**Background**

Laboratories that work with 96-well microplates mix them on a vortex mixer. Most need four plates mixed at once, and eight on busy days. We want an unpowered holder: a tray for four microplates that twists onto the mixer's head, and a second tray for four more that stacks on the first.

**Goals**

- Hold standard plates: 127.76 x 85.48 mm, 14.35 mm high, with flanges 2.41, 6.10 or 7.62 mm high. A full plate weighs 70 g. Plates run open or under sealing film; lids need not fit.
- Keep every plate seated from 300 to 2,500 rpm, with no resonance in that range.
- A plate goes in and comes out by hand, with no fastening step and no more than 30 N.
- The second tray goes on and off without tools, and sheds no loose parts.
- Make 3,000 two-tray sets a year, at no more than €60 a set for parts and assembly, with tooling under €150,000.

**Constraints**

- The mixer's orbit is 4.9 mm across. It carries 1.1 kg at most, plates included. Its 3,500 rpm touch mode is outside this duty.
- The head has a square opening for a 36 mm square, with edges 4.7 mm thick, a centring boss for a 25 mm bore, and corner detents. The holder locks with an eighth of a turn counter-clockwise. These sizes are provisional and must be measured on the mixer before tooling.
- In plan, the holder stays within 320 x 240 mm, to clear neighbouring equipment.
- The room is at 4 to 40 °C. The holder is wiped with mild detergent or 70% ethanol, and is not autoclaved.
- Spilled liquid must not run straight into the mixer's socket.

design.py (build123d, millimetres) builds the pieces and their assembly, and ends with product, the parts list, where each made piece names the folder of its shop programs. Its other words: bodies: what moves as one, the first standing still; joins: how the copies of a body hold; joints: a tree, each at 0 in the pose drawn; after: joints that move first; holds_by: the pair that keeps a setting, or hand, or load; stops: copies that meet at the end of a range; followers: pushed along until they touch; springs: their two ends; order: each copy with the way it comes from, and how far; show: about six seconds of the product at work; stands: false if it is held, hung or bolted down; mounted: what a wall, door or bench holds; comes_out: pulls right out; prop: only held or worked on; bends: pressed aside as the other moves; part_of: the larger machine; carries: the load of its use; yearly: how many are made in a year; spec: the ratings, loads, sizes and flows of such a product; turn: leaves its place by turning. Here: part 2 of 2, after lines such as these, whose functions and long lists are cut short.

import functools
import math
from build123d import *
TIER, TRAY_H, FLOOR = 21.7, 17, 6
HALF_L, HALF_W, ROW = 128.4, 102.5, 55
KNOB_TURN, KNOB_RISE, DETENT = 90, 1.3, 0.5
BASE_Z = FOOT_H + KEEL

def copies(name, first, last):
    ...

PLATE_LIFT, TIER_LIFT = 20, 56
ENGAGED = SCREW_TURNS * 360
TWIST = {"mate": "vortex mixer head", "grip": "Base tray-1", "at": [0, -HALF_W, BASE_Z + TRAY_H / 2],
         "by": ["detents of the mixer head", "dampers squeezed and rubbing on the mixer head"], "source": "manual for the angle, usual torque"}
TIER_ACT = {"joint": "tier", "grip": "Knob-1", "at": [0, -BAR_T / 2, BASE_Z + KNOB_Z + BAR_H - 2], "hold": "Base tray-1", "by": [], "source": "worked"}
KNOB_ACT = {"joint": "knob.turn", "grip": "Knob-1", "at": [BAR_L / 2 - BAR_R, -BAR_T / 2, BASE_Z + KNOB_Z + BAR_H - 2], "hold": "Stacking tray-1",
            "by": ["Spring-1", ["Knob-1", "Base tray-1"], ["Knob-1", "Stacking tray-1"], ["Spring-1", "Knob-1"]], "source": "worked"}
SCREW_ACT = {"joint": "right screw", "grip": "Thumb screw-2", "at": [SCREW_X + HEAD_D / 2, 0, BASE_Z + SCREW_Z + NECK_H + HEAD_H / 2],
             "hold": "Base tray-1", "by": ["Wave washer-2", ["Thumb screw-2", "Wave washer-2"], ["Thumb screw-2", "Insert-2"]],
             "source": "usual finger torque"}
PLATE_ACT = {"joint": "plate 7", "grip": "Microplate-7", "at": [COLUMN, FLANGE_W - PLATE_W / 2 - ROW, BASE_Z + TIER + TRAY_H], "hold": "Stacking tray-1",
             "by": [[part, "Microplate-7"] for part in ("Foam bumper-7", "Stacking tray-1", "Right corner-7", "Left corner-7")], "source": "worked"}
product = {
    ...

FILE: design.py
    "carries": [{"on": [name], "newtons": 5.5} for name in ("Base tray-1", "Stacking tray-1")],  # twice what four full plates weigh
    "spec": {
        "size": [290, 207, 83], "grams": 530, "rpm": 2500, "range_c": [4, 40],
        "mates": [["Base tray-1", "SBS nest"], ["Stacking tray-1", "SBS nest"], ["Microplate-5", "SBS plate"], ["Microplate-5", "wells 96"]],
        "wetted": copies("Microplate", 1, 8), "meets": ["water"],
        # with eight full plates of 70 g the stack is within the mixer's 1.1 kg; swaying on the 4.9 mm orbit at 2,500 rpm,
        # it pulls with 210 N, 100 N of it on the upper tier
        "loads": [{"on": "Stacking tray-1", "newtons": 100, "way": [1, 0, 0], "at": [0, ROW, BASE_Z + TIER + FLOOR + 3]},
                  {"on": "Base tray-1", "newtons": 210, "way": [0, 1, 0], "at": [0, 0, BASE_Z + TRAY_H]},
                  {"joint": "knob.turn", "newton_metres": 0.5}],
        "acts": [
            {"act": "twist onto the mixer", **TWIST, "from": 0, "to": 45, "curve": [[0, 100], [4, 100], [9, 900], [11, 700], [30, 700], [38, 1400], [43, 600], [45, 1400]]},
            {"act": "plate in nest", **PLATE_ACT, "from": PLATE_LIFT, "to": 0, "curve": [[PLATE_LIFT, -0.4], [5.5, 0], [4, 6], [2, 16], [0, 22]]},
            {"act": "lower the stacking tray", **TIER_ACT, "from": TIER_LIFT, "to": 0, "curve": [[TIER_LIFT, -3.5], [0, -3.5]]},
            {"act": "knob detent", **KNOB_ACT, "from": -KNOB_TURN, "to": 0,
             "curve": [[-KNOB_TURN, 190], [-80, 190], [-76, 100], [-66, 100], [-60, 190], [-36, 210], [-24, 115], [-9, 50], [0, 110]]},
            {"act": "tighten a thumb screw", **SCREW_ACT, "from": ENGAGED, "to": 0, "curve": [[ENGAGED, 5], [300, 10], [0, 350]]},
            {"act": "take a plate out", **PLATE_ACT, "from": 0, "to": PLATE_LIFT, "curve": [[0, 27], [2, 12], [4, 2], [5.5, 0.4], [PLATE_LIFT, 0.4]]},
            {"act": "undo a thumb screw", **SCREW_ACT, "from": 0, "to": ENGAGED, "curve": [[0, 250], [300, 10], [ENGAGED, 5]]},
            {"act": "unlock the knob", **KNOB_ACT, "from": 0, "to": -KNOB_TURN,
             "curve": [[0, 110], [-9, 170], [-24, 115], [-36, 10], [-60, 10], [-66, 100], [-76, 100], [-80, 0], [-KNOB_TURN, 0]]},
            {"act": "lift", **TIER_ACT, "from": 0, "to": TIER_LIFT, "curve": [[0, 3.5], [TIER_LIFT, 3.5]]},
            {"act": "twist off the mixer", **TWIST, "from": 45, "to": 0, "curve": [[45, 600], [40, 1300], [33, 700], [9, 700], [4, 100], [0, 100]]},
        ],
    },
}
